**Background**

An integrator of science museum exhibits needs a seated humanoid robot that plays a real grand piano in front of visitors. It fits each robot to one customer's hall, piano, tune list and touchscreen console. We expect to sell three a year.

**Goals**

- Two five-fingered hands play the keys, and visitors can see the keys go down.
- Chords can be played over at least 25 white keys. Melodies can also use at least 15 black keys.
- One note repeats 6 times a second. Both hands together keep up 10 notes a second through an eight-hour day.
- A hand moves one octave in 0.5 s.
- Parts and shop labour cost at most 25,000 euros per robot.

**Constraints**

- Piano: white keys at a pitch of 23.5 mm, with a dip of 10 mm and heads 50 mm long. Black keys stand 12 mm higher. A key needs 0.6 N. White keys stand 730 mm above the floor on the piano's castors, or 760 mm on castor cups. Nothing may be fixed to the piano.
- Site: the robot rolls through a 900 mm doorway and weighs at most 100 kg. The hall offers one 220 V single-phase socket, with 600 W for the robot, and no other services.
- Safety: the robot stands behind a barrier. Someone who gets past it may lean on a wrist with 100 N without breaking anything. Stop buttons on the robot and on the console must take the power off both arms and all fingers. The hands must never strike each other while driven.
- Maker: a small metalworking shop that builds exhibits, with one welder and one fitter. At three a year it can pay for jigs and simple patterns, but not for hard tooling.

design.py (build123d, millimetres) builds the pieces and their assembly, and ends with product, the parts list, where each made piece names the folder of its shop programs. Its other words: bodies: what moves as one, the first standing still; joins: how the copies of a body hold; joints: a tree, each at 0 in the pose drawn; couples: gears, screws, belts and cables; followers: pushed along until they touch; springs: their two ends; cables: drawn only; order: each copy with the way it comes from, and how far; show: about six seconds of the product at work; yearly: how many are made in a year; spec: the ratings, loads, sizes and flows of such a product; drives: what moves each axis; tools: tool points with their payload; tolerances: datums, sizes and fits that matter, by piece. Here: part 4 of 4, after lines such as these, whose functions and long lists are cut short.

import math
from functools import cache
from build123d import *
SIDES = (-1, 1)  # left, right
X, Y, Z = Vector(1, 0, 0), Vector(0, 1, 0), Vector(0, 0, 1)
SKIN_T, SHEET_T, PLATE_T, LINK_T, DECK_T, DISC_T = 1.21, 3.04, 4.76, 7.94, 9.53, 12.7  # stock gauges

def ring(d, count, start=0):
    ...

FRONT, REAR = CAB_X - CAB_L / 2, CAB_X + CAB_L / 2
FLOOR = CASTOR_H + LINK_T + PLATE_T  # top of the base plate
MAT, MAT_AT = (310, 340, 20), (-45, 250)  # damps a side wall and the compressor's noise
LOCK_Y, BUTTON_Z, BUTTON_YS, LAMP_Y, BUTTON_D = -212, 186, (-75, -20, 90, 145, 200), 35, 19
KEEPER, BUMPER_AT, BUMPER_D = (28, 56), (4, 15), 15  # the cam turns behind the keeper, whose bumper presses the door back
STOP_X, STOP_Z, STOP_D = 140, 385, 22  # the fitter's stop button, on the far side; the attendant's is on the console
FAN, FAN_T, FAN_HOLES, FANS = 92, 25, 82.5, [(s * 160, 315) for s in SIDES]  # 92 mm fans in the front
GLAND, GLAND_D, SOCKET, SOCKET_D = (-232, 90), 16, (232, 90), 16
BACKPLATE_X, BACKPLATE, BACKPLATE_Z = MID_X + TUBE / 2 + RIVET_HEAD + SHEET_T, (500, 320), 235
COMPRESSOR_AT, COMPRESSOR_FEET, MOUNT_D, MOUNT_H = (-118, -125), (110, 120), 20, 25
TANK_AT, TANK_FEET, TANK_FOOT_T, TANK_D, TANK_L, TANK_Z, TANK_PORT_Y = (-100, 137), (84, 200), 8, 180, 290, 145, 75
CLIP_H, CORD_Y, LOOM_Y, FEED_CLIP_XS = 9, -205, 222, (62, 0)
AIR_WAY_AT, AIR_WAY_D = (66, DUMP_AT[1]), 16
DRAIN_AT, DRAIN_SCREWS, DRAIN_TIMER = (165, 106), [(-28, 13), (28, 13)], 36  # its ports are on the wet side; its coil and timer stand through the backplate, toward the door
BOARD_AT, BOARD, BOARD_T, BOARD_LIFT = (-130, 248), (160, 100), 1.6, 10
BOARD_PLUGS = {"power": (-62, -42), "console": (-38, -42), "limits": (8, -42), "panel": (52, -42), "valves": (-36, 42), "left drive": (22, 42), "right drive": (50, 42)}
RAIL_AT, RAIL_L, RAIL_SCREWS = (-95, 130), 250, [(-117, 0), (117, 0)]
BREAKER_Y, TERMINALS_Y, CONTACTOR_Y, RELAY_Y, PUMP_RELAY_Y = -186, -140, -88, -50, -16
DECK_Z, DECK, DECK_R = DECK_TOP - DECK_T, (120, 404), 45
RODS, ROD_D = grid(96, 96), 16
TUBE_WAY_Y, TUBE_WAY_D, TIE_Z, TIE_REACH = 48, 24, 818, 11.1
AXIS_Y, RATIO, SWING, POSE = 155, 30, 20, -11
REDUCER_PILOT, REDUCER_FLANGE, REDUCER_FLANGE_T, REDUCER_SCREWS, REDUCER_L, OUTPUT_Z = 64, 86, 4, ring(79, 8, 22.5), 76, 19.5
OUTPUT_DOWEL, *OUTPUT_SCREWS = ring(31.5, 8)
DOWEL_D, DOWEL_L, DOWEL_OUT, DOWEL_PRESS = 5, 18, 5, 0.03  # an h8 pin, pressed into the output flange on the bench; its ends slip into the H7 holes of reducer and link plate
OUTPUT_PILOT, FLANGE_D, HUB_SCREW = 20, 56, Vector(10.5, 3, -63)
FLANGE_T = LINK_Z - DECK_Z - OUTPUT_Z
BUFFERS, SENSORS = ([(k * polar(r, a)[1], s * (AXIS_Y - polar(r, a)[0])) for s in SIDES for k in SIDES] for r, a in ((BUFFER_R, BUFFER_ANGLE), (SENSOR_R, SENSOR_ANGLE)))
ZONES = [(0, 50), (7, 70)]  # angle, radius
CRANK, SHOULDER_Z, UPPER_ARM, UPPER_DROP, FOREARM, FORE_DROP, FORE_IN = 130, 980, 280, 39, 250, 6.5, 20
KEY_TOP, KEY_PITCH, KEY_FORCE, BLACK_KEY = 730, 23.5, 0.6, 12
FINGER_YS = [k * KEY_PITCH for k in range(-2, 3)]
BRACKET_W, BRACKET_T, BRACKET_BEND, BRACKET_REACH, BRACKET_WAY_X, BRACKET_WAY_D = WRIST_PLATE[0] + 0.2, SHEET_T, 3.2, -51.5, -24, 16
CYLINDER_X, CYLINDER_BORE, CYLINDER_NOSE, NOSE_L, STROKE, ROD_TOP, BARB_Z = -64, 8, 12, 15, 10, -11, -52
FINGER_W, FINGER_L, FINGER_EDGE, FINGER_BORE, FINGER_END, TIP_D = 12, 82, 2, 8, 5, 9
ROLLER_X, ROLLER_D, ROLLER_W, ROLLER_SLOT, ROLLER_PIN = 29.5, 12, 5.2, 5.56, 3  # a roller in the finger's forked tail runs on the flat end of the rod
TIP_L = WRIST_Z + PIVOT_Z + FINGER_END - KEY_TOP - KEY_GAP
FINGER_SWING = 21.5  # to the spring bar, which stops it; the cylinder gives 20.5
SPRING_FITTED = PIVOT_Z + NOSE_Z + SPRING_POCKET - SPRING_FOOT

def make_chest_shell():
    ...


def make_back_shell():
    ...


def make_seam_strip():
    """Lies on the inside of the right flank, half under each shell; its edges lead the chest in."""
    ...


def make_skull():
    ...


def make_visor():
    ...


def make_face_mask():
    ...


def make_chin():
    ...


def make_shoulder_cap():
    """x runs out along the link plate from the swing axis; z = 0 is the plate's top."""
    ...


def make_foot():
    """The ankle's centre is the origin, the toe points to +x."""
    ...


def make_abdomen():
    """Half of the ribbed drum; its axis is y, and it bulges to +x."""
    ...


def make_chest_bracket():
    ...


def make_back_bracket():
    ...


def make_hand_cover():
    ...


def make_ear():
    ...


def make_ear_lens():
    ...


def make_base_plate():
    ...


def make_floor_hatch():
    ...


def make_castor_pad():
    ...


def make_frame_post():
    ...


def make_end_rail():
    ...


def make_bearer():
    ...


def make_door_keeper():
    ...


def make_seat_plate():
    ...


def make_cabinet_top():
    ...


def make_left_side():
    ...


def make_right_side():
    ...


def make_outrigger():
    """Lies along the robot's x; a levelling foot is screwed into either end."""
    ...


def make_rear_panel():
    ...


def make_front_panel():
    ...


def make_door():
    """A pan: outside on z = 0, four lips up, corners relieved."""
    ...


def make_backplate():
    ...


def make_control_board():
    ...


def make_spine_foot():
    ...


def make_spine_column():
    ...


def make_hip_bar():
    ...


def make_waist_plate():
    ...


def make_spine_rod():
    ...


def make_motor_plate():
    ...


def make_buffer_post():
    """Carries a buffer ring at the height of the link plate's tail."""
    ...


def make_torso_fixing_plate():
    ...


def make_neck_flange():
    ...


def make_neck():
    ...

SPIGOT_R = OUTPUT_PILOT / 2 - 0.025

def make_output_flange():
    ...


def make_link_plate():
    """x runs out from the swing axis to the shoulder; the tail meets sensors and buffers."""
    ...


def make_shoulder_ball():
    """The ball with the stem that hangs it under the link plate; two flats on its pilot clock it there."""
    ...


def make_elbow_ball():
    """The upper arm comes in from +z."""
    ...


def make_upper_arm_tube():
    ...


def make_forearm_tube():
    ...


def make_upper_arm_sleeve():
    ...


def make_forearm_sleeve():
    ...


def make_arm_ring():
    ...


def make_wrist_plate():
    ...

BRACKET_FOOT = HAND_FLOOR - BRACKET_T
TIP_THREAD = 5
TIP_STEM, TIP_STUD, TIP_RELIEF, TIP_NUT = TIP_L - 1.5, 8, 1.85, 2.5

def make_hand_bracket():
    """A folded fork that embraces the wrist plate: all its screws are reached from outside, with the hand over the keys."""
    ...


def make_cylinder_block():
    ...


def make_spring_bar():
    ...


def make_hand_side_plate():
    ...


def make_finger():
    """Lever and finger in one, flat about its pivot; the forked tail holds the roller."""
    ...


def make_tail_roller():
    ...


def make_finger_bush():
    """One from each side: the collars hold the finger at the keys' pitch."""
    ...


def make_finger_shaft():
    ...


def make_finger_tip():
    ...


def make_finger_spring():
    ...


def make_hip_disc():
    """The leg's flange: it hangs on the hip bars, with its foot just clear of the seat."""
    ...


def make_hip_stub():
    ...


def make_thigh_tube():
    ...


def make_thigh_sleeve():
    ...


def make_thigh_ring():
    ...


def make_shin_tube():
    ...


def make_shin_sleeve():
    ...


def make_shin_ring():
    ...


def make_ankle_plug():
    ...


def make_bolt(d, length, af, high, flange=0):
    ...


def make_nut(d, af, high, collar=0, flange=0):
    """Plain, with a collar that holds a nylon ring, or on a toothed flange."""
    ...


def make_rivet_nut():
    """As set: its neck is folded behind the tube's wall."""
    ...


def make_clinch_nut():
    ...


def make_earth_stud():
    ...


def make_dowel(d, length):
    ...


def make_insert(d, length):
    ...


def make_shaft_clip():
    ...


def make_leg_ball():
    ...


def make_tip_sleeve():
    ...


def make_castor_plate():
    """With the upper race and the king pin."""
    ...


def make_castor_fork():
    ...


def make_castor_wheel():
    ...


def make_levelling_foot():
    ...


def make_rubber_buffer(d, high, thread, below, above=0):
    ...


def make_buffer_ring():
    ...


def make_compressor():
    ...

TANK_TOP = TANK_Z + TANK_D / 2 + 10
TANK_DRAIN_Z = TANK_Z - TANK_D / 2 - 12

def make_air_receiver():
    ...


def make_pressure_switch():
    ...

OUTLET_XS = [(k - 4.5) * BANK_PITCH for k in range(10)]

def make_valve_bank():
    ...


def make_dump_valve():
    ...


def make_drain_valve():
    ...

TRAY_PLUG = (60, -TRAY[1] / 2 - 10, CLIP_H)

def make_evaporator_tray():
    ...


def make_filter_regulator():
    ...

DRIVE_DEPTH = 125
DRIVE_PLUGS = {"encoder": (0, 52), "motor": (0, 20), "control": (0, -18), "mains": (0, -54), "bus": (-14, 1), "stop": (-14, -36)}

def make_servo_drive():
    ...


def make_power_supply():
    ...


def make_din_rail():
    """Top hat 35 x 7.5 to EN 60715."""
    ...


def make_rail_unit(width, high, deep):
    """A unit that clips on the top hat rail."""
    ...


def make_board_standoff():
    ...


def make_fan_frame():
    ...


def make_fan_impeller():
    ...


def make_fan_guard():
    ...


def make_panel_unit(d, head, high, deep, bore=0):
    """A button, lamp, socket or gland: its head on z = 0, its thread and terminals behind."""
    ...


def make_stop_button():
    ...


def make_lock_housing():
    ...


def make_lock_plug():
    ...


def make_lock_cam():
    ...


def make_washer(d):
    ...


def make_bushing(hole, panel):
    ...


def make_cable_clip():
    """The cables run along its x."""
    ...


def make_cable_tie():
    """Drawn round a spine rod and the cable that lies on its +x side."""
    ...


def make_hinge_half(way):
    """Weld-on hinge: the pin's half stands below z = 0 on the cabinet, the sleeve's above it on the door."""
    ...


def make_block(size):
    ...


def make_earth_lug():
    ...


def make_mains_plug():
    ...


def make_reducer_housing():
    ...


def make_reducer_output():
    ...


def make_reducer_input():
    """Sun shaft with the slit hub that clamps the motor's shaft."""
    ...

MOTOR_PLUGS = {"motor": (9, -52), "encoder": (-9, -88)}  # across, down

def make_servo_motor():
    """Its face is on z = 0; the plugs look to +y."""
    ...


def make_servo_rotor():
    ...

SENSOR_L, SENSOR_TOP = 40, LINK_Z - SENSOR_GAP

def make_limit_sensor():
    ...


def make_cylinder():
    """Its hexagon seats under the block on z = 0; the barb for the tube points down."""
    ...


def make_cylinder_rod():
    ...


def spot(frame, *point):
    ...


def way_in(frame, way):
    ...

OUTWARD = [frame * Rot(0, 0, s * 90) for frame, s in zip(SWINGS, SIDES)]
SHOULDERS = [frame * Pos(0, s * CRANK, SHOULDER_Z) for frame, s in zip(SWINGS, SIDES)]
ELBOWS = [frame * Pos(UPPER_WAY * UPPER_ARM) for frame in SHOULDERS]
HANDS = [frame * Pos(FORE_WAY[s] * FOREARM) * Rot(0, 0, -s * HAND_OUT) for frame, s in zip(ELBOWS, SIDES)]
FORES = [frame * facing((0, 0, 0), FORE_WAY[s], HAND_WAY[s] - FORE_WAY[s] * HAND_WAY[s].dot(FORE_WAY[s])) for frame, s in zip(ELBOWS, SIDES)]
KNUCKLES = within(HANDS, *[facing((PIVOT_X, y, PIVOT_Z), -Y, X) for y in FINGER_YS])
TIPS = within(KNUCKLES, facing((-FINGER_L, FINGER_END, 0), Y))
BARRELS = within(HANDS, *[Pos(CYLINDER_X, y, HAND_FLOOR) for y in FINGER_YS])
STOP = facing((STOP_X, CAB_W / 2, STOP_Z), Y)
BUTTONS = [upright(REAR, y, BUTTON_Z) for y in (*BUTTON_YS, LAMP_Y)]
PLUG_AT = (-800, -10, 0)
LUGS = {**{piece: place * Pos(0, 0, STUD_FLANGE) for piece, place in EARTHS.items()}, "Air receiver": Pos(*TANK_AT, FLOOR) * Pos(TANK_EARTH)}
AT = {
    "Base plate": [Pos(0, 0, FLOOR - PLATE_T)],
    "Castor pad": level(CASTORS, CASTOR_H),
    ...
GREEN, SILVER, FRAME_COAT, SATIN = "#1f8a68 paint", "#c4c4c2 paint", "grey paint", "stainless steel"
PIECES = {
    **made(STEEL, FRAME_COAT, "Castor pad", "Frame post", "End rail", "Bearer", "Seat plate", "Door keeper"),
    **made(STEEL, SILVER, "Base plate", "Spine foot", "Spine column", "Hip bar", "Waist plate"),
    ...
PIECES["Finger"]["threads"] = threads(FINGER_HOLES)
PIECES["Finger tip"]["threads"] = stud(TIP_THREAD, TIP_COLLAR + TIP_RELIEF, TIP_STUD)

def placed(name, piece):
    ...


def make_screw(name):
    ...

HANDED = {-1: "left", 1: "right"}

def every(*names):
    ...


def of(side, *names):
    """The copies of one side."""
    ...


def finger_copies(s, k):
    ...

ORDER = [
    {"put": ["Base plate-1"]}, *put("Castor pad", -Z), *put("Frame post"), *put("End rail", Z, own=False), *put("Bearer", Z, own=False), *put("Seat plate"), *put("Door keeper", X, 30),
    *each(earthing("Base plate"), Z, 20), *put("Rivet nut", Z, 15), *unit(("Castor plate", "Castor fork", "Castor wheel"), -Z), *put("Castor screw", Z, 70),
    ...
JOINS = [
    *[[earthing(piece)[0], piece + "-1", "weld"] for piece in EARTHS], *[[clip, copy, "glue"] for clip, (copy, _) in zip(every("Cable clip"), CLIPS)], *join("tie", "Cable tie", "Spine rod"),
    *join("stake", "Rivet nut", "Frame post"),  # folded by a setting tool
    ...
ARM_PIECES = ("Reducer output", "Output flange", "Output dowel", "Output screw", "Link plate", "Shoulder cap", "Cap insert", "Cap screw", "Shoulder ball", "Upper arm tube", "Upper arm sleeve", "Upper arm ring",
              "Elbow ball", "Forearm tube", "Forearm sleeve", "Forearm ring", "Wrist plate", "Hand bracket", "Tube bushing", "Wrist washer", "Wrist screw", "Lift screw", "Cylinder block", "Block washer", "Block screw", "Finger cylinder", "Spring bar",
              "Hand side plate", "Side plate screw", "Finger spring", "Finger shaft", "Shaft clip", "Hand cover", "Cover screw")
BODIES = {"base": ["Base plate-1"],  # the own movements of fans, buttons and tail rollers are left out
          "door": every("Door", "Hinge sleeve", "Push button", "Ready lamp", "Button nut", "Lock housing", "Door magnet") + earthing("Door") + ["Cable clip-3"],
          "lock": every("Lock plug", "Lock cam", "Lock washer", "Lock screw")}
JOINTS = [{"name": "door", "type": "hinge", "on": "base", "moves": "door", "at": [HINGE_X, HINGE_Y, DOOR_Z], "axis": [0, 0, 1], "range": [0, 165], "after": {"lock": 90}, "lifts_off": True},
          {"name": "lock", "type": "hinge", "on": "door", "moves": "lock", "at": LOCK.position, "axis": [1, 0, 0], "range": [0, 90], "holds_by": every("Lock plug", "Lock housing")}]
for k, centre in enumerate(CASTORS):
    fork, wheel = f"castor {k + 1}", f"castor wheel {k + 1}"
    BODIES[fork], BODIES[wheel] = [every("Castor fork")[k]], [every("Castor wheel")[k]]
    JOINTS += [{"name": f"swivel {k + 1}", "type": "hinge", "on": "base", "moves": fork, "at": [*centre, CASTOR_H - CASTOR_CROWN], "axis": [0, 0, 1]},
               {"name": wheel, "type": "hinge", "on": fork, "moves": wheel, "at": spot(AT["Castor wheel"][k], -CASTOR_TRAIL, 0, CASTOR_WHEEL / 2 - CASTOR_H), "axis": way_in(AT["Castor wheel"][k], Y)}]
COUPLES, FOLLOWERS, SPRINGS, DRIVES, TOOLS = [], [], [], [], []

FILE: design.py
# The arms are rigid, so the tips run on an arc of 628, above the black keys; each draws back 8 as it takes a white key down. The robot is set for one of two kinds of tune:
# with its farthest tip 46 in from the keys' fronts, all tips land on the white keys' heads within 200 of their arm's axis, for chords: 30 white keys;
# with that tip 80 in, they strike the black keys within 150 of each axis, and the white ones between and beyond them, a note or two at a time: 18 black and 37 white keys.
# Only these places are taught and struck: further out, a finger stays up.
# The exhibit stands behind a barrier, out of the visitors' reach.
for s in SIDES:
    side, n = HANDED[s], (s > 0) + 1
    arm, swing, rotor = f"{side} arm", f"{side} swing", f"{side} rotor"
    BODIES[arm], BODIES[rotor] = of(s, *ARM_PIECES), of(s, "Servo rotor", "Reducer input", "Hub screw")
    JOINTS += [{"name": swing, "type": "hinge", "on": "base", "moves": arm, "at": [0, s * AXIS_Y, DECK_Z], "axis": [0, 0, 1], "range": [-SWING - POSE, SWING - POSE]},
               {"name": rotor, "type": "hinge", "on": "base", "moves": rotor, "at": [0, s * AXIS_Y, DECK_Z - REDUCER_L], "axis": [0, 0, 1]}]
    COUPLES.append({"follows": rotor, "drive": swing, "ratio": RATIO, "between": of(s, "Reducer input", "Reducer output"), "unit": True})
    DRIVES.append({"joint": swing, "by": of(s, "Servo motor", "Servo rotor"), "rated": 17, "peak": 40, "speed": 105, "brake": False})  # 0.64 N m x 30 x 0.9; the drive holds the peak to the reducer's rating
    TOOLS.append({"on": of(s, "Tip sleeve")[2], "at": spot(TIPS[5 * n - 3], 0, 0, -TIP_L), "payload_kg": 0.06})  # what a key takes
    for k in range(5):
        i, finger, rod = 5 * (n - 1) + k, f"{side} finger {k + 1}", f"{side} cylinder {k + 1}"
        BODIES[finger], BODIES[rod] = finger_copies(s, k), [every("Cylinder rod")[i]]
        JOINTS += [{"name": rod, "type": "slide", "on": arm, "moves": rod, "at": BARRELS[i].position, "axis": [0, 0, 1], "range": [0, STROKE]},
                   {"name": finger, "type": "hinge", "on": arm, "moves": finger, "at": KNUCKLES[i].position, "axis": way_in(KNUCKLES[i], Z), "range": [0, FINGER_SWING]}]
        FOLLOWERS.append({"joint": finger, "between": [every("Tail roller")[i], BODIES[rod][0]], "toward": -1})
        SPRINGS.append({"copy": every("Finger spring")[i], "from": [arm, AT["Finger spring"][i].position], "to": [finger, spot(AT["Finger spring"][i], 0, 0, SPRING_FITTED)]})
        DRIVES.append({"joint": rod, "by": [every("Finger cylinder")[i], BODIES[rod][0]], "rated": 14, "peak": 17, "speed": 160})  # 20 N at 4 bar, less its spring of 3 to 6; 2.9 N at the tip


def chord(left, right, seconds=0.2):
    return {"move": {f"{HANDED[s]} cylinder {k}": STROKE * (k in keys) for s, keys in zip(SIDES, (left, right)) for k in range(1, 6)}, "seconds": seconds}


def shift(left, right):
    return {"move": {"left swing": left, "right swing": right}, "seconds": 0.6}


SHOW = [chord((1, 3, 5), (1,)), chord((1, 3, 5), (2,)), chord((), (3,)), chord((), ()), shift(13, 11), chord((2, 4), (4,)), chord((2, 4), (5,)), chord((1,), (3,)), chord((), ()),
        shift(21.5, 26), chord((3, 5), (1, 3, 5), 0.3), chord((), ()), shift(-4.5, -3), chord((3,), (2,)), chord((2,), (1,)), chord((), ()), shift(0, 0), chord((1, 3, 5), (1, 3), 0.3), chord((), ())]


# ---------------------------------------------------------------- cables and air tubes

def cable(d, finish, corners, bodies="base"):
    """A run through corners."""
    corners = [Vector(c) for c in corners]
    bodies = [bodies] * len(corners) if isinstance(bodies, str) else bodies
    legs = [b - a for a, b in zip(corners, corners[1:])]
    wants = [0, *(4 * d * math.tan(math.radians(a.get_angle(b)) / 2) for a, b in zip(legs, legs[1:])), 0]
    room = [min(1, (leg.length - 0.5) / max(wants[k] + wants[k + 1], 0.01)) for k, leg in enumerate(legs)]
    points = [(bodies[0], corners[0], legs[0])]
    for k in range(1, len(legs)):
        back = max(wants[k] * min(room[k - 1], room[k]), 0.2)
        points += [(bodies[k], corners[k] - legs[k - 1].normalized() * back, legs[k - 1]), (bodies[k], corners[k] + legs[k].normalized() * back, legs[k])]
    points.append((bodies[-1], corners[-1], legs[-1]))
    return {"d": d, "finish": finish, "through": [[body, [round(v, 2) for v in p], [round(v, 4) for v in way.normalized()]] for body, p, way in points]}


def beside(corners, offset):
    """The same run, shifted sideways in a bundle."""
    ways = [(b - a).normalized() for a, b in zip(corners, corners[1:])]
    out = [corners[0] + offset]
    for corner, a, b in zip(corners[1:], ways, ways[1:] + ways[-1:]):
        offset -= a * (offset.dot(a + b) / a.dot(a + b))
        out.append(corner + offset)
        offset -= b * offset.dot(b)
    return out


def at(name, *point, copy=0):
    return spot(AT[name][copy], *point)


def rack(y, z, out):
    return Vector(BACKPLATE_X + out, y, z)


def link(d, finish, a, b, out, *by):
    """A lead between two terminals on the backplate, carried at that distance from it, by way of places (y, z)."""
    return cable(d, finish, [a, *[rack(y, z, out) for y, z in ((a.Y, a.Z), *by, (b.Y, b.Z))], b])


def header(name, along=0):
    return at("Control board", BOARD_PLUGS[name][0] + along, BOARD_PLUGS[name][1], BOARD_T)


def drive_plug(k, name):
    return at("Servo drive", *DRIVE_PLUGS[name], DRIVE_DEPTH, copy=k)


TRUNK_Z, DUCT_Z, ARCH_Z, LOOP_Z, OVER_RAIL = 410, FLOOR + CLIP_H, 1056, -72, (10, 200)
PALE, BLACK, GREY, BLUE, YELLOW, EARTH = "#e6dcc8 plastic", "black rubber", "grey plastic", "blue plastic", "yellow plastic", "#b8c820 plastic"


def air_tubes(s):
    k, arm, hand = s > 0, f"{HANDED[s]} arm", HANDS[s > 0]
    spine = [Vector(0, s * 23, TRUNK_Z), Vector(0, s * 23, 800), Vector(0, s * TUBE_WAY_Y, 960), Vector(0, s * TUBE_WAY_Y, ARCH_Z), Vector(0, s * AXIS_Y, ARCH_Z)]
    limb = [spot(OUTWARD[k], CRANK, 0, ARCH_Z), SHOULDERS[k].position, ELBOWS[k].position, hand.position - way_in(FORES[k], Z) * 2, spot(hand, BRACKET_WAY_X, 0, 0), spot(hand, BRACKET_WAY_X, 0, BRACKET_FOOT - 8)]
    runs = sorted((beside(spine + limb, Vector(*p, 0)) for p in ring(7, 5)), key=lambda run: (run[-1] - hand.position).dot(way_in(hand, Y)))
    tubes = []
    for run, x, y in zip(runs, OUTLET_XS[5 * k:], FINGER_YS):
        outlet, floor = at("Valve bank", x, 30, 7), hand.position.Z + LOOP_Z
        barb = spot(hand, CYLINDER_X, y, BARB_Z)
        corners = [outlet, (outlet.X, outlet.Y, TRUNK_Z), *run[:-1], (run[-1].X, run[-1].Y, floor), (barb.X, barb.Y, floor), barb]
        tubes.append(cable(4, PALE, corners, ["base"] * 6 + [arm] * (len(corners) - 6)))
    return tubes


def up_spine(d, finish, start, out, x, y, rest, z=TRUNK_Z + 10):
    return cable(d, finish, [start, (BACKPLATE_X + out, start.Y, start.Z), (BACKPLATE_X + out, start.Y, z), (x, y, z), *rest])


def drive_cables(s):
    k, runs = int(s > 0), []
    for (name, (across, down)), d, out, finish in zip(MOTOR_PLUGS.items(), (6, 5), (158, 146), ("orange plastic", "dark grey plastic")):
        plug = at("Servo motor", across, 42, down, copy=k)
        x, y = math.copysign(RODS[-1][0] - TIE_REACH, plug.X), s * RODS[-1][1]  # tied to a rod, which takes its weight off the plug
        runs.append(up_spine(d, finish, drive_plug(k, name), out, plug.X, s * 11, [(plug.X, s * 11, TIE_Z - 42), (x, y, TIE_Z - 18), (x, y, plug.Z), (plug.X, s * 88, plug.Z), plug], TRUNK_Z))
    for j in (2 * k, 2 * k + 1):
        tail, x = at("Limit sensor", 0, 0, -SENSOR_L, copy=j), math.copysign(2, SENSORS[j][0])
        runs.append(up_spine(3, BLACK, header("limits", 7.5 * (j - 1.5)), 66, x, s * 3, [(x, s * 3, 920), (tail.X, tail.Y, 960), tail]))
    for j in range(len(ZONES)):
        tail, y = at("Zone sensor", 0, 0, -SENSOR_L, copy=len(ZONES) * k + j), s * (4 + 14 * j)
        runs.append(up_spine(3, BLACK, rack(RELAY_Y + 5 * s, TOP + 2 + 4 * j, 95), 116 + 4 * j, 13, y, [(13, y, 900), (tail.X, tail.Y, 950), tail]))
    runs.append(link(3, YELLOW, rack(RELAY_Y + 5 * s, TOP - 12, 112), drive_plug(k, "stop"), 139 + 4 * k, OVER_RAIL))
    runs.append(link(3, GREY, drive_plug(0, "bus") if k else header("console", 3), drive_plug(k, "bus"), 137))
    return runs + [link(5, GREY, header(f"{HANDED[s]} drive"), drive_plug(k, "control"), 148 + 6 * k), link(5, BLACK, rack(CONTACTOR_Y + 7 * s, RAIL_AT[1] + 26, 43), drive_plug(k, "mains"), 148 + 6 * k, OVER_RAIL)]


def under(d, finish, start, out, y, rest):
    """From the backplate down to the floor, and along it."""
    return cable(d, finish, [start, (BACKPLATE_X + out, start.Y, start.Z), (BACKPLATE_X + out, start.Y, DUCT_Z), (BACKPLATE_X + out, y, DUCT_Z), *rest])


def lug(piece, out=0):
    return at("Earth lug", 17 + out, 0, 2.5, copy=list(LUGS).index(piece))


def earth_terminal(k):
    return rack(TERMINALS_Y - 22 + 3 * k, BOTTOM, 27)


def door_loom():
    """Down the hinge post and in a hanging loop to the door: the earth wire, with the leads of buttons and lamp round it."""
    post, door = (at("Cable clip", 0, 0, CLIP_H, copy=k) for k in (1, 2))
    y, z, low, high = header("panel").Y, header("panel").Z, door.Z - 26, door.Z + 22
    loom = [Vector(p) for p in ((110, y, z), (172, y, z), (172, y, TRUNK_Z + 10), (post.X, post.Y, TRUNK_Z + 10), (post.X, post.Y, low), (post.X - 3, LOOM_Y + 10, low), (door.X, door.Y, low), (door.X, door.Y, high))]
    runs = [cable(3, EARTH, [earth_terminal(3), earth_terminal(3) + X * 112, *loom[2:], lug("Door", 20), lug("Door")], ["base"] * 6 + ["door"] * 4)]
    for k, offset in enumerate(ring(5.2, len(BUTTONS))):
        start, tail = header("panel", 3 * (k - 2.5)), spot(BUTTONS[k], 0, 0, -32)
        corners = [start, start + X * 30, *beside(loom, Vector(0, *offset)), (208, tail.Y + 8, high), (185, tail.Y, high), (185, tail.Y, tail.Z), tail]
        runs.append(cable(2, GREY, corners, ["base"] * 8 + ["door"] * 6))
    return runs


TOP, BOTTOM = RAIL_AT[1] + 24.5, RAIL_AT[1] - 24.5
GLAND_IN, SOCKET_IN, SWITCH_TOP = at("Cord gland", 0, 0, 0), at("Console socket", 0, 0, -20), at("Pressure switch", 0, 0, 42)
MOTOR_BOX, PUMP_OUT = at("Compressor", 26, 0, 118), at("Compressor", 0, 66, 178)
TANK_IN, TANK_OUT = (at("Air receiver", 0, s * TANK_PORT_Y, TANK_TOP + 8) for s in SIDES)
REGULATOR_IN, REGULATOR_OUT = (at("Filter regulator", s * 30, 0, 22) for s in SIDES)
DUMP_IN, STOP_TAIL, DOOR_SWITCH = at("Dump valve", 20, 0, 22), spot(STOP, 0, 0, -47), at("Door switch", -6, 0, 4)
BOWL, TANK_DRAIN = at("Filter regulator", 0, -92, 22), at("Air receiver", 30, TANK_PORT_Y, TANK_DRAIN_Z)
DRAIN_IN, DRAIN_COIL, TRAY_LEAD = at("Drain valve", -24, 0, 20), at("Drain valve", DRAIN_TIMER / 2, 0, -28), at("Evaporator tray", *TRAY_PLUG)


def to_compressor(d, finish, start, out, across):
    """Through both clips on the floor, then in a slack loop up to the terminal box: on the far side of the pump from its hot hose."""
    y = MOTOR_BOX.Y + across
    return under(d, finish, start, out, y, [(-36, y, DUCT_Z), (-36, y, MOTOR_BOX.Z), MOTOR_BOX + Y * across])


def to_socket(across):
    """Over the air units, and down the front panel beside the fan."""
    x, y = FRONT + 26, SOCKET_IN.Y + across
    return [(x, y, TRUNK_Z - 6), (x, y, 160), (x + 30, y, 124), (x + 30, y, SOCKET_IN.Z), SOCKET_IN + Y * across]


# Rails. 220 V, 6 A: cord, breaker, terminal row; from there the 24 V supply, and through the contactor both servo drives (1.6 A rated, 5.8 A peak to each motor) and, through its solid state relay, the compressor (1.5 A).
# 24 V, 4.5 A: control board (0.9 A), safety relay, contactor coil, dump valve, drain valve, evaporator tray (0.85 A), two fans; the compressor's relay, through the pressure switch and the tray's float switch. 5 V, 0.5 A: on the control board.
# Each servo motor: power and encoder cable from its drive. Each drive: step and direction from the board, which reads its absolute position back over RS-485 at each start and after each move.
# Ten finger valves (42 mA each): the board's valve plug. Four limit sensors: its limits plug. Five buttons and the lamp: its panel plug. Touchscreen: RS-485 from its console plug to the front socket.
# Safety relay: both channels pass the stop button, the console's stop button (by the front socket) and the door switch; each is fed through one arm's first zone sensor and the other arm's second, in parallel.
# It opens the safe torque off of both drives, which brake their motors by shorting them and tell the board by their alarm lines, and it drops the contactor and the dump valve. Its reset comes from the panel plug.
# Earth: a wire each to base plate, hood, front panel, door, spine, compressor and receiver; the terminal row earths its rail and the backplate, the motor cables their motors.
# Air, 4 bar: compressor, receiver, filter regulator, dump valve, valve bank, one tube 4 x 2 to each finger. A note takes 25 ml of free air, so the compressor feeds 13 notes a second.
# The receiver stores 15 l between 4.5 and 7 bar, 600 notes: the compressor starts 20 times an hour at most, and stops 1 bar under its limit.
# Condensate, 100 ml a day at most: the receiver's timer valve and the filter's float drain let it into the tray, which dries 200 ml in 8 hours. A full tray stops the compressor.
# A cable with several cores is drawn as one, and the wiring ducts are left out
CABLES = [
    *[run for s in SIDES for run in air_tubes(s) + drive_cables(s)],
    cable(8, SATIN, [PUMP_OUT, (PUMP_OUT.X, PUMP_OUT.Y, TANK_IN.Z + 34), TANK_IN + Z * 34, TANK_IN]),  # hot air: PTFE hose in steel braid, 260 C
    cable(6, BLUE, [TANK_OUT, (TANK_OUT.X, TANK_OUT.Y, REGULATOR_IN.Z), (REGULATOR_IN.X, TANK_OUT.Y, REGULATOR_IN.Z), REGULATOR_IN]),
    cable(6, BLUE, [REGULATOR_OUT, (REGULATOR_OUT.X, *AIR_WAY_AT), (DUMP_IN.X, *AIR_WAY_AT), DUMP_IN]),
    cable(6, BLUE, [at("Dump valve", -20, 0, 22), at("Valve bank", 97, 0, 22)]),
    cable(4, BLUE, [BOWL, (BOWL.X, BOWL.Y, FLOOR + 12)]),
    cable(6, BLUE, [TANK_DRAIN, (DRAIN_IN.X, TANK_DRAIN.Y, DRAIN_IN.Z), DRAIN_IN]),
    under(3, GREY, rack(TERMINALS_Y + 22, BOTTOM, 27), 75, 32, [(DRAIN_COIL.X, 80, DRAIN_COIL.Z), DRAIN_COIL]),
    under(4, GREY, rack(TERMINALS_Y + 14, BOTTOM, 27), 85, 40, [(TRAY_LEAD.X, 40, DUCT_Z), TRAY_LEAD]),
    under(3, GREY, rack(TERMINALS_Y + 10, BOTTOM, 27), 65, 8, [(20, 8, DUCT_Z), (20, 8, 368), (SWITCH_TOP.X, SWITCH_TOP.Y, 368), SWITCH_TOP]),
    link(3, GREY, rack(TERMINALS_Y + 23, TOP, 27), rack(PUMP_RELAY_Y - 5, TOP + 10, 81), 133),
    link(5, BLACK, rack(CONTACTOR_Y + 3, BOTTOM - 2, 43), rack(PUMP_RELAY_Y - 5, BOTTOM - 10, 81), 132),
    to_compressor(5, BLACK, rack(PUMP_RELAY_Y + 5, BOTTOM - 10, 81), 102, 1.8),
    to_compressor(3, EARTH, earth_terminal(5), 60, -2.6),
    cable(7, "#d8d2c4 plastic", [Vector(PLUG_AT) + Z * 10, (-740, -10, 10), (-640, -70, 36), (-480, -130, 48), (-300, GLAND[0], GLAND[1] - 12), GLAND_IN - X * 40, GLAND_IN + X * 40, (-120, -236, DUCT_Z), (-50, CORD_Y, DUCT_Z), (10, CORD_Y, DUCT_Z),
                                 rack(BREAKER_Y, DUCT_Z, 105), rack(BREAKER_Y, TOP - 38, 105), rack(BREAKER_Y, TOP - 38, 72)]),
    link(4, BLACK, rack(BREAKER_Y, TOP + 8, 55), rack(TERMINALS_Y - 18, TOP, 27), 92),
    link(4, BLACK, rack(TERMINALS_Y - 6, BOTTOM, 27), rack(CONTACTOR_Y - 7, BOTTOM - 2, 43), 76),
    link(4, BLACK, rack(TERMINALS_Y + 6, TOP, 27), at("Power supply", -56, 22, 16), 130),
    link(4, GREY, at("Power supply", -56, -10, 16), rack(TERMINALS_Y + 18, TOP, 27), 126),
    link(4, GREY, rack(TERMINALS_Y + 12, TOP, 27), header("power"), 60),
    link(4, GREY, rack(TERMINALS_Y + 18, BOTTOM, 27), rack(RELAY_Y - 5, BOTTOM - 18, 95), 122),
    link(4, GREY, rack(RELAY_Y + 5, BOTTOM - 18, 95), rack(CONTACTOR_Y + 14, BOTTOM - 2, 43), 122),
    link(4, GREY, rack(RELAY_Y + 5, TOP + 20, 95), at("Dump valve", 0, -42, 30), 122),
    link(2, GREY, rack(RELAY_Y - 5, TOP + 8, 95), header("panel", 11), 112),
    link(6, GREY, header("valves"), at("Valve bank", -46, -26, 13) + Z * 2, 40),
    cable(3, EARTH, [earth_terminal(0), earth_terminal(0) + X * 100, lug("Base plate", 24) + (0, -30, 12), lug("Base plate", 24), lug("Base plate")]),
    under(3, EARTH, earth_terminal(1), 80, 270, [lug("Right side", 24), lug("Right side")]),
    under(3, EARTH, earth_terminal(2), 70, lug("Front panel").Y, [(lug("Front panel").X, lug("Front panel").Y, DUCT_Z), lug("Front panel")]),
    up_spine(3, EARTH, earth_terminal(4), 134, 9, 0, [(9, 0, 800), lug("Waist plate", 16) + Z * 27, lug("Waist plate", 16), lug("Waist plate")]),
    under(3, EARTH, earth_terminal(6), 45, 20, [(2, 20, DUCT_Z), (2, 20, lug("Air receiver").Z), lug("Air receiver", 30), lug("Air receiver")]),
    cable(4, GREY, [rack(RELAY_Y, TOP + 14, 95), rack(RELAY_Y, TOP + 14, 135), (168, 100, STOP_Z), (STOP_X, 200, STOP_Z), STOP_TAIL]),
    cable(4, GREY, [rack(RELAY_Y - 5, TOP + 20, 95), rack(RELAY_Y - 5, TOP + 20, 130), (163, DOOR_SWITCH.Y, DOOR_SWITCH.Z - 20), DOOR_SWITCH - X * 20, DOOR_SWITCH]),
    cable(4, GREY, [header("console"), rack(header("console").Y, header("console").Z, 78), rack(-190, TRUNK_Z, 78), (-10, -190, TRUNK_Z), *to_socket(-2.2)]),
    cable(4, YELLOW, [rack(RELAY_Y, TOP + 20, 95), rack(RELAY_Y, TOP + 20, 112), rack(RELAY_Y, TRUNK_Z - 6, 112), (-20, RELAY_Y, TRUNK_Z - 6), *to_socket(2.2)]),
    *[under(4, GREY, rack(TERMINALS_Y + 6 * k, BOTTOM, 27), 55, -48 + 8 * k, [(-10, -48 + 8 * k, DUCT_Z), (-10, -48 + 8 * k, 388), (-170, y, 388), (-170, y, z + FAN / 2 - 1), (FRONT + SKIN_T + FAN_T, y, z + FAN / 2 - 1)])
      for k, (y, z) in enumerate(FANS)],
    *door_loom(),
]

if __name__ == "__main__":
    assembly = Compound(children=[
        *placed("Base plate", make_base_plate()),  # Base plate
        *placed("Castor pad", make_castor_pad()),  # Castor pad
        *placed("Frame post", make_frame_post()),  # Frame post
        *placed("Rivet nut", make_rivet_nut()),  # Rivet nut
        *placed("Door keeper", make_door_keeper()),  # Door keeper
        *placed("Door bumper", make_rubber_buffer(BUMPER_D, BUMPER_D, 4, 10)),  # Door bumper
        *placed("End rail", make_end_rail()),  # End rail
        *placed("Bearer", make_bearer()),  # Bearer
        *placed("Seat plate", make_seat_plate()),  # Seat plate
        *placed("Castor plate", make_castor_plate()),  # Castor plate
        *placed("Castor fork", make_castor_fork()),  # Castor fork
        *placed("Castor wheel", make_castor_wheel()),  # Castor wheel
        *placed("Castor screw", make_screw("Castor screw")),  # Castor screw, thread lock
        *placed("Levelling foot", make_levelling_foot()),  # Levelling foot
        *placed("Foot lock nut", make_nut(10, 16, 8.4)),  # Foot lock nut
        *placed("Floor hatch", make_floor_hatch()),  # Floor hatch
        *placed("Hatch screw", make_screw("Hatch screw")),  # Hatch screw
        *placed("Compressor mount", make_rubber_buffer(MOUNT_D, MOUNT_H, 6, 18, 18)),  # Compressor mount
        *placed("Compressor", make_compressor()),  # Compressor
        *placed("Air receiver", make_air_receiver()),  # Air receiver
        *placed("Receiver screw", make_screw("Receiver screw")),  # Receiver screw, thread lock
        *placed("Evaporator tray", make_evaporator_tray()),  # Evaporator tray
        *placed("Tray screw", make_screw("Tray screw")),  # Tray screw, thread lock
        *placed("Air unit lock nut", make_nut(6, 10, 5.2, collar=1.8)),  # Air unit lock nut
        *placed("Pressure switch", make_pressure_switch()),  # Pressure switch
        *placed("Earth stud", make_earth_stud()),  # Earth stud
        *placed("Earth lug", make_earth_lug()),  # Earth lug
        *placed("Earth nut", make_nut(5, 8, 5, flange=11.8)),  # Earth nut
        *placed("Earth screw", make_bolt(5, 10, 8, 5.4, flange=11.8)),  # Earth screw
        *placed("Cable clip", make_cable_clip()),  # Cable clip
        *placed("Backplate", make_backplate()),  # Backplate
        *placed("Backplate screw", make_screw("Backplate screw")),  # Backplate screw
        *placed("Clinch nut", make_clinch_nut()),  # Clinch nut
        *placed("Backplate bushing", make_bushing(AIR_WAY_D, SHEET_T)),  # Backplate bushing
        *placed("Valve bank", make_valve_bank()),  # Valve bank
        *placed("Dump valve", make_dump_valve()),  # Dump valve
        *placed("Drain valve", make_drain_valve()),  # Drain valve
        *placed("Filter regulator", make_filter_regulator()),  # Filter regulator
        *placed("Servo drive", make_servo_drive()),  # Servo drive
        *placed("Unit screw", make_screw("Unit screw")),  # Unit screw
        *placed("Power supply", make_power_supply()),  # Power supply
        *placed("Supply screw", make_screw("Supply screw")),  # Supply screw
        *placed("DIN rail", make_din_rail()),  # DIN rail
        *placed("Rail screw", make_screw("Rail screw")),  # Rail screw, thread lock
        *placed("Breaker", make_rail_unit(36, 85, 72)),  # Breaker
        *placed("Terminal row", make_rail_unit(50, 52, 44)),  # Terminal row
        *placed("Contactor", make_rail_unit(45, 58, 60)),  # Contactor
        *placed("Safety relay", make_rail_unit(22.5, 100, 112)),  # Safety relay
        *placed("Compressor relay", make_rail_unit(22.5, 85, 98)),  # Compressor relay
        *placed("Board standoff", make_board_standoff()),  # Board standoff
        *placed("Control board", make_control_board()),  # Control board
        *placed("Board screw", make_screw("Board screw")),  # Board screw
        *placed("Cabinet top", make_cabinet_top()),  # Cabinet top
        *placed("Left side", make_left_side()),  # Left side
        *placed("Right side", make_right_side()),  # Right side
        *placed("Damping mat", make_block(MAT)),  # Damping mat
        *placed("Outrigger", make_outrigger()),  # Outrigger
        *placed("Flange bolt", make_bolt(8, 40, 13, 5.3)),  # Flange bolt
        *placed("Flange nut", make_nut(8, 13, 6.8, collar=2.4)),  # Flange nut
        *placed("Rear panel", make_rear_panel()),  # Rear panel
        *placed("Front panel", make_front_panel()),  # Front panel
        *placed("Panel screw", make_screw("Panel screw")),  # Panel screw, thread lock
        *placed("Fan frame", make_fan_frame()),  # Fan frame
        *placed("Fan impeller", make_fan_impeller()),  # Fan impeller
        *placed("Fan guard", make_fan_guard()),  # Fan guard
        *placed("Fan screw", make_screw("Fan screw")),  # Fan screw
        *placed("Fan nut", make_nut(4, 7, 3.2, collar=1.8)),  # Fan nut
        *placed("Cord gland", make_panel_unit(GLAND_D, 21, 18, 13, 7)),  # Cord gland
        *placed("Gland nut", make_nut(GLAND_D, 22, 4)),  # Gland nut
        *placed("Console socket", make_panel_unit(SOCKET_D, 19, 5, 20)),  # Console socket
        *placed("Socket nut", make_nut(SOCKET_D, 19, 4)),  # Socket nut
        *placed("Mains plug", make_mains_plug()),  # Mains plug
        *placed("Emergency stop", make_stop_button()),  # Emergency stop
        *placed("Stop nut", make_nut(STOP_D, 27, 6)),  # Stop nut
        *placed("Door", make_door()),  # Door
        *placed("Hinge pin", make_hinge_half(-1)),  # Hinge pin
        *placed("Hinge sleeve", make_hinge_half(1)),  # Hinge sleeve
        *placed("Push button", make_panel_unit(BUTTON_D, 22, 2, 32)),  # Push button
        *placed("Ready lamp", make_panel_unit(BUTTON_D, 22, 3, 32)),  # Ready lamp
        *placed("Button nut", make_nut(BUTTON_D, 22, 3)),  # Button nut
        *placed("Lock housing", make_lock_housing()),  # Lock housing
        *placed("Lock plug", make_lock_plug()),  # Lock plug
        *placed("Lock cam", make_lock_cam()),  # Lock cam
        *placed("Lock washer", make_washer(4)),  # Lock washer
        *placed("Lock screw", make_screw("Lock screw")),  # Lock screw, thread lock
        *placed("Door switch", make_block((12, 28, 8))),  # Door switch
        *placed("Door magnet", make_block((12, 28, 8))),  # Door magnet
        *placed("Spine foot", make_spine_foot()),  # Spine foot
        *placed("Spine column", make_spine_column()),  # Spine column
        *placed("Hip bar", make_hip_bar()),  # Hip bar
        *placed("Waist plate", make_waist_plate()),  # Waist plate
        *placed("Spine washer", make_washer(10)),  # Spine washer
        *placed("Spine bolt", make_screw("Spine bolt")),  # Spine bolt
        *placed("Spine rod", make_spine_rod()),  # Spine rod
        *placed("Rod screw", make_screw("Rod screw")),  # Rod screw
        *placed("Cable tie", make_cable_tie()),  # Cable tie
        *placed("Motor plate", make_motor_plate()),  # Motor plate
        *placed("Motor plate bushing", make_bushing(TUBE_WAY_D, DECK_T)),  # Motor plate bushing
        *placed("Reducer housing", make_reducer_housing()),  # Reducer housing
        *placed("Reducer output", make_reducer_output()),  # Reducer output
        *placed("Reducer input", make_reducer_input()),  # Reducer input
        *placed("Hub screw", make_screw("Hub screw")),  # Hub screw
        *placed("Reducer screw", make_screw("Reducer screw")),  # Reducer screw
        *placed("Servo motor", make_servo_motor()),  # Servo motor
        *placed("Servo rotor", make_servo_rotor()),  # Servo rotor
        *placed("Motor screw", make_screw("Motor screw")),  # Motor screw
        *placed("Buffer post", make_buffer_post()),  # Buffer post
        *placed("Buffer ring", make_buffer_ring()),  # Buffer ring
        *placed("Buffer washer", make_washer(8)),  # Buffer washer
        *placed("Buffer screw", make_screw("Buffer screw")),  # Buffer screw
        *placed("Limit sensor", make_limit_sensor()),  # Limit sensor
        *placed("Zone sensor", make_limit_sensor()),  # Zone sensor
        *placed("Sensor nut", make_nut(8, 13, 4)),  # Sensor nut
        *placed("Output flange", make_output_flange()),  # Output flange
        *placed("Output dowel", make_dowel(DOWEL_D, DOWEL_L)),  # Output dowel
        *placed("Output screw", make_screw("Output screw")),  # Output screw, thread lock
        *placed("Link plate", make_link_plate()),  # Link plate
        *placed("Shoulder cap", make_shoulder_cap()),  # Shoulder cap
        *placed("Cap insert", make_insert(3, 5)),  # Cap insert
        *placed("Cap screw", make_screw("Cap screw")),  # Cap screw, thread lock
        *placed("Shoulder ball", make_shoulder_ball()),  # Shoulder ball
        *placed("Upper arm tube", make_upper_arm_tube()),  # Upper arm tube
        *placed("Upper arm sleeve", make_upper_arm_sleeve()),  # Upper arm sleeve
        *placed("Upper arm ring", make_arm_ring()),  # Upper arm ring
        *placed("Elbow ball", make_elbow_ball()),  # Elbow ball
        *placed("Forearm tube", make_forearm_tube()),  # Forearm tube
        *placed("Forearm sleeve", make_forearm_sleeve()),  # Forearm sleeve
        *placed("Forearm ring", make_arm_ring()),  # Forearm ring
        *placed("Wrist plate", make_wrist_plate()),  # Wrist plate
        *placed("Hand bracket", make_hand_bracket()),  # Hand bracket
        *placed("Tube bushing", make_bushing(BRACKET_WAY_D, BRACKET_T)),  # Tube bushing
        *placed("Wrist washer", make_washer(5)),  # Wrist washer
        *placed("Wrist screw", make_screw("Wrist screw")),  # Wrist screw
        *placed("Lift screw", make_screw("Lift screw")),  # Lift screw
        *placed("Cylinder block", make_cylinder_block()),  # Cylinder block

        *placed("Block washer", make_washer(4)),  # Block washer
        *placed("Block screw", make_screw("Block screw")),  # Block screw, thread lock
        *placed("Finger cylinder", make_cylinder()),  # Finger cylinder
        *placed("Cylinder rod", make_cylinder_rod()),  # Cylinder rod
        *placed("Spring bar", make_spring_bar()),  # Spring bar
        *placed("Hand side plate", make_hand_side_plate()),  # Hand side plate
        *placed("Side plate screw", make_screw("Side plate screw")),  # Side plate screw, thread lock
        *placed("Finger", make_finger()),  # Finger
        *placed("Finger bush", make_finger_bush()),  # Finger bush
        *placed("Tail roller", make_tail_roller()),  # Tail roller
        *placed("Roller pin", make_dowel(ROLLER_PIN, FINGER_W)),  # Roller pin
        *placed("Finger tip", make_finger_tip()),  # Finger tip
        *placed("Tip nut", make_nut(TIP_THREAD, 8, TIP_NUT)),  # Tip nut
        *placed("Tip sleeve", make_tip_sleeve()),  # Tip sleeve
        *placed("Finger spring", make_finger_spring()),  # Finger spring
        *placed("Finger shaft", make_finger_shaft()),  # Finger shaft
        *placed("Shaft clip", make_shaft_clip()),  # Shaft clip
        *placed("Hand cover", make_hand_cover()),  # Hand cover
        *placed("Cover screw", make_screw("Cover screw")),  # Cover screw, thread lock
        *placed("Abdomen", make_abdomen()),  # Abdomen
        *placed("Abdomen screw", make_screw("Abdomen screw")),  # Abdomen screw, thread lock
        *placed("Hip disc", make_hip_disc()),  # Hip disc
        *placed("Disc screw", make_screw("Disc screw")),  # Disc screw
        *placed("Hip stub", make_hip_stub()),  # Hip stub
        *placed("Stub screw", make_screw("Stub screw")),  # Stub screw
        *placed("Leg ball", make_leg_ball()),  # Leg ball
        *placed("Thigh tube", make_thigh_tube()),  # Thigh tube
        *placed("Thigh sleeve", make_thigh_sleeve()),  # Thigh sleeve
        *placed("Thigh ring", make_thigh_ring()),  # Thigh ring
        *placed("Shin tube", make_shin_tube()),  # Shin tube
        *placed("Shin sleeve", make_shin_sleeve()),  # Shin sleeve
        *placed("Shin ring", make_shin_ring()),  # Shin ring
        *placed("Ankle plug", make_ankle_plug()),  # Ankle plug
        *placed("Foot", make_foot()),  # Foot
        *placed("Foot washer", make_washer(8)),  # Foot washer
        *placed("Foot screw", make_screw("Foot screw")),  # Foot screw, thread lock
        *placed("Neck flange", make_neck_flange()),  # Neck flange
        *placed("Neck", make_neck()),  # Neck
        *placed("Neck screw", make_screw("Neck screw")),  # Neck screw
        *placed("Torso fixing plate", make_torso_fixing_plate()),  # Torso fixing plate
        *placed("Fixing plate screw", make_screw("Fixing plate screw")),  # Fixing plate screw, thread lock
        *placed("Back insert", make_insert(4, 8)),  # Back insert
        *placed("Back screw", make_screw("Back screw")),  # Back screw
        *placed("Chest screw", make_screw("Chest screw")),  # Chest screw, thread lock
        *placed("Head screw", make_screw("Head screw")),  # Head screw, thread lock
        *placed("Ear", make_ear()),  # Ear
        *placed("Ear lens", make_ear_lens()),  # Ear lens
        *placed("Back bracket", make_back_bracket()),  # Back bracket
        *placed("Back shell", make_back_shell()),  # Back shell
        *placed("Seam strip", make_seam_strip()),  # Seam strip
        *placed("Chest bracket", make_chest_bracket()),  # Chest bracket
        *placed("Chest shell", make_chest_shell()),  # Chest shell
        *placed("Skull", make_skull()),  # Skull
        *placed("Visor", make_visor()),  # Visor
        *placed("Face mask", make_face_mask()),  # Face mask
        *placed("Chin", make_chin()),  # Chin
    ])

product = {
    "name": "Piano-playing humanoid robot, seated on its cabinet",
    "yearly": 3,
    "pieces": PIECES,
    "bodies": BODIES,
    "joins": JOINS,
    "joints": JOINTS,
    "couples": COUPLES,
    "followers": FOLLOWERS,
    "springs": SPRINGS,
    "drives": DRIVES,
    "tools": TOOLS,
    "cables": CABLES,
    "order": ORDER,
    "show": SHOW,
    "tolerances": {"Output flange": {"general": "ISO 2768-mK", "datums": [(FLANGE_D / 2 - 3, 0, 0), (SPIGOT_R, 0, -1)],
                                     "features": [{"at": (*OUTPUT_DOWEL, FLANGE_T / 2), "size": "H7", "position": 0.03}]},
                   "Link plate": {"general": "ISO 2768-mK", "datums": [(FLANGE_D / 2 - 3, 0, 0), (OUTPUT_PILOT / 2, 0, LINK_T / 2)],
                                  "features": [{"at": (*OUTPUT_DOWEL, LINK_T / 2), "size": "H7", "position": 0.03}]}},
    "spec": {"grams": 93000,
             "volts": 220, "watts": 600,
             "work": [{"drive": "left cylinder 3", "by": "fluid", "out": "left finger 3", "travel": 20, "newtons": KEY_FORCE * FINGER_L, "rated": 14}],
             "loads": [{"on": "Wrist plate-1", "newtons": 100, "way": [0, 0, -1]}]},  # a visitor who leans on an arm
}
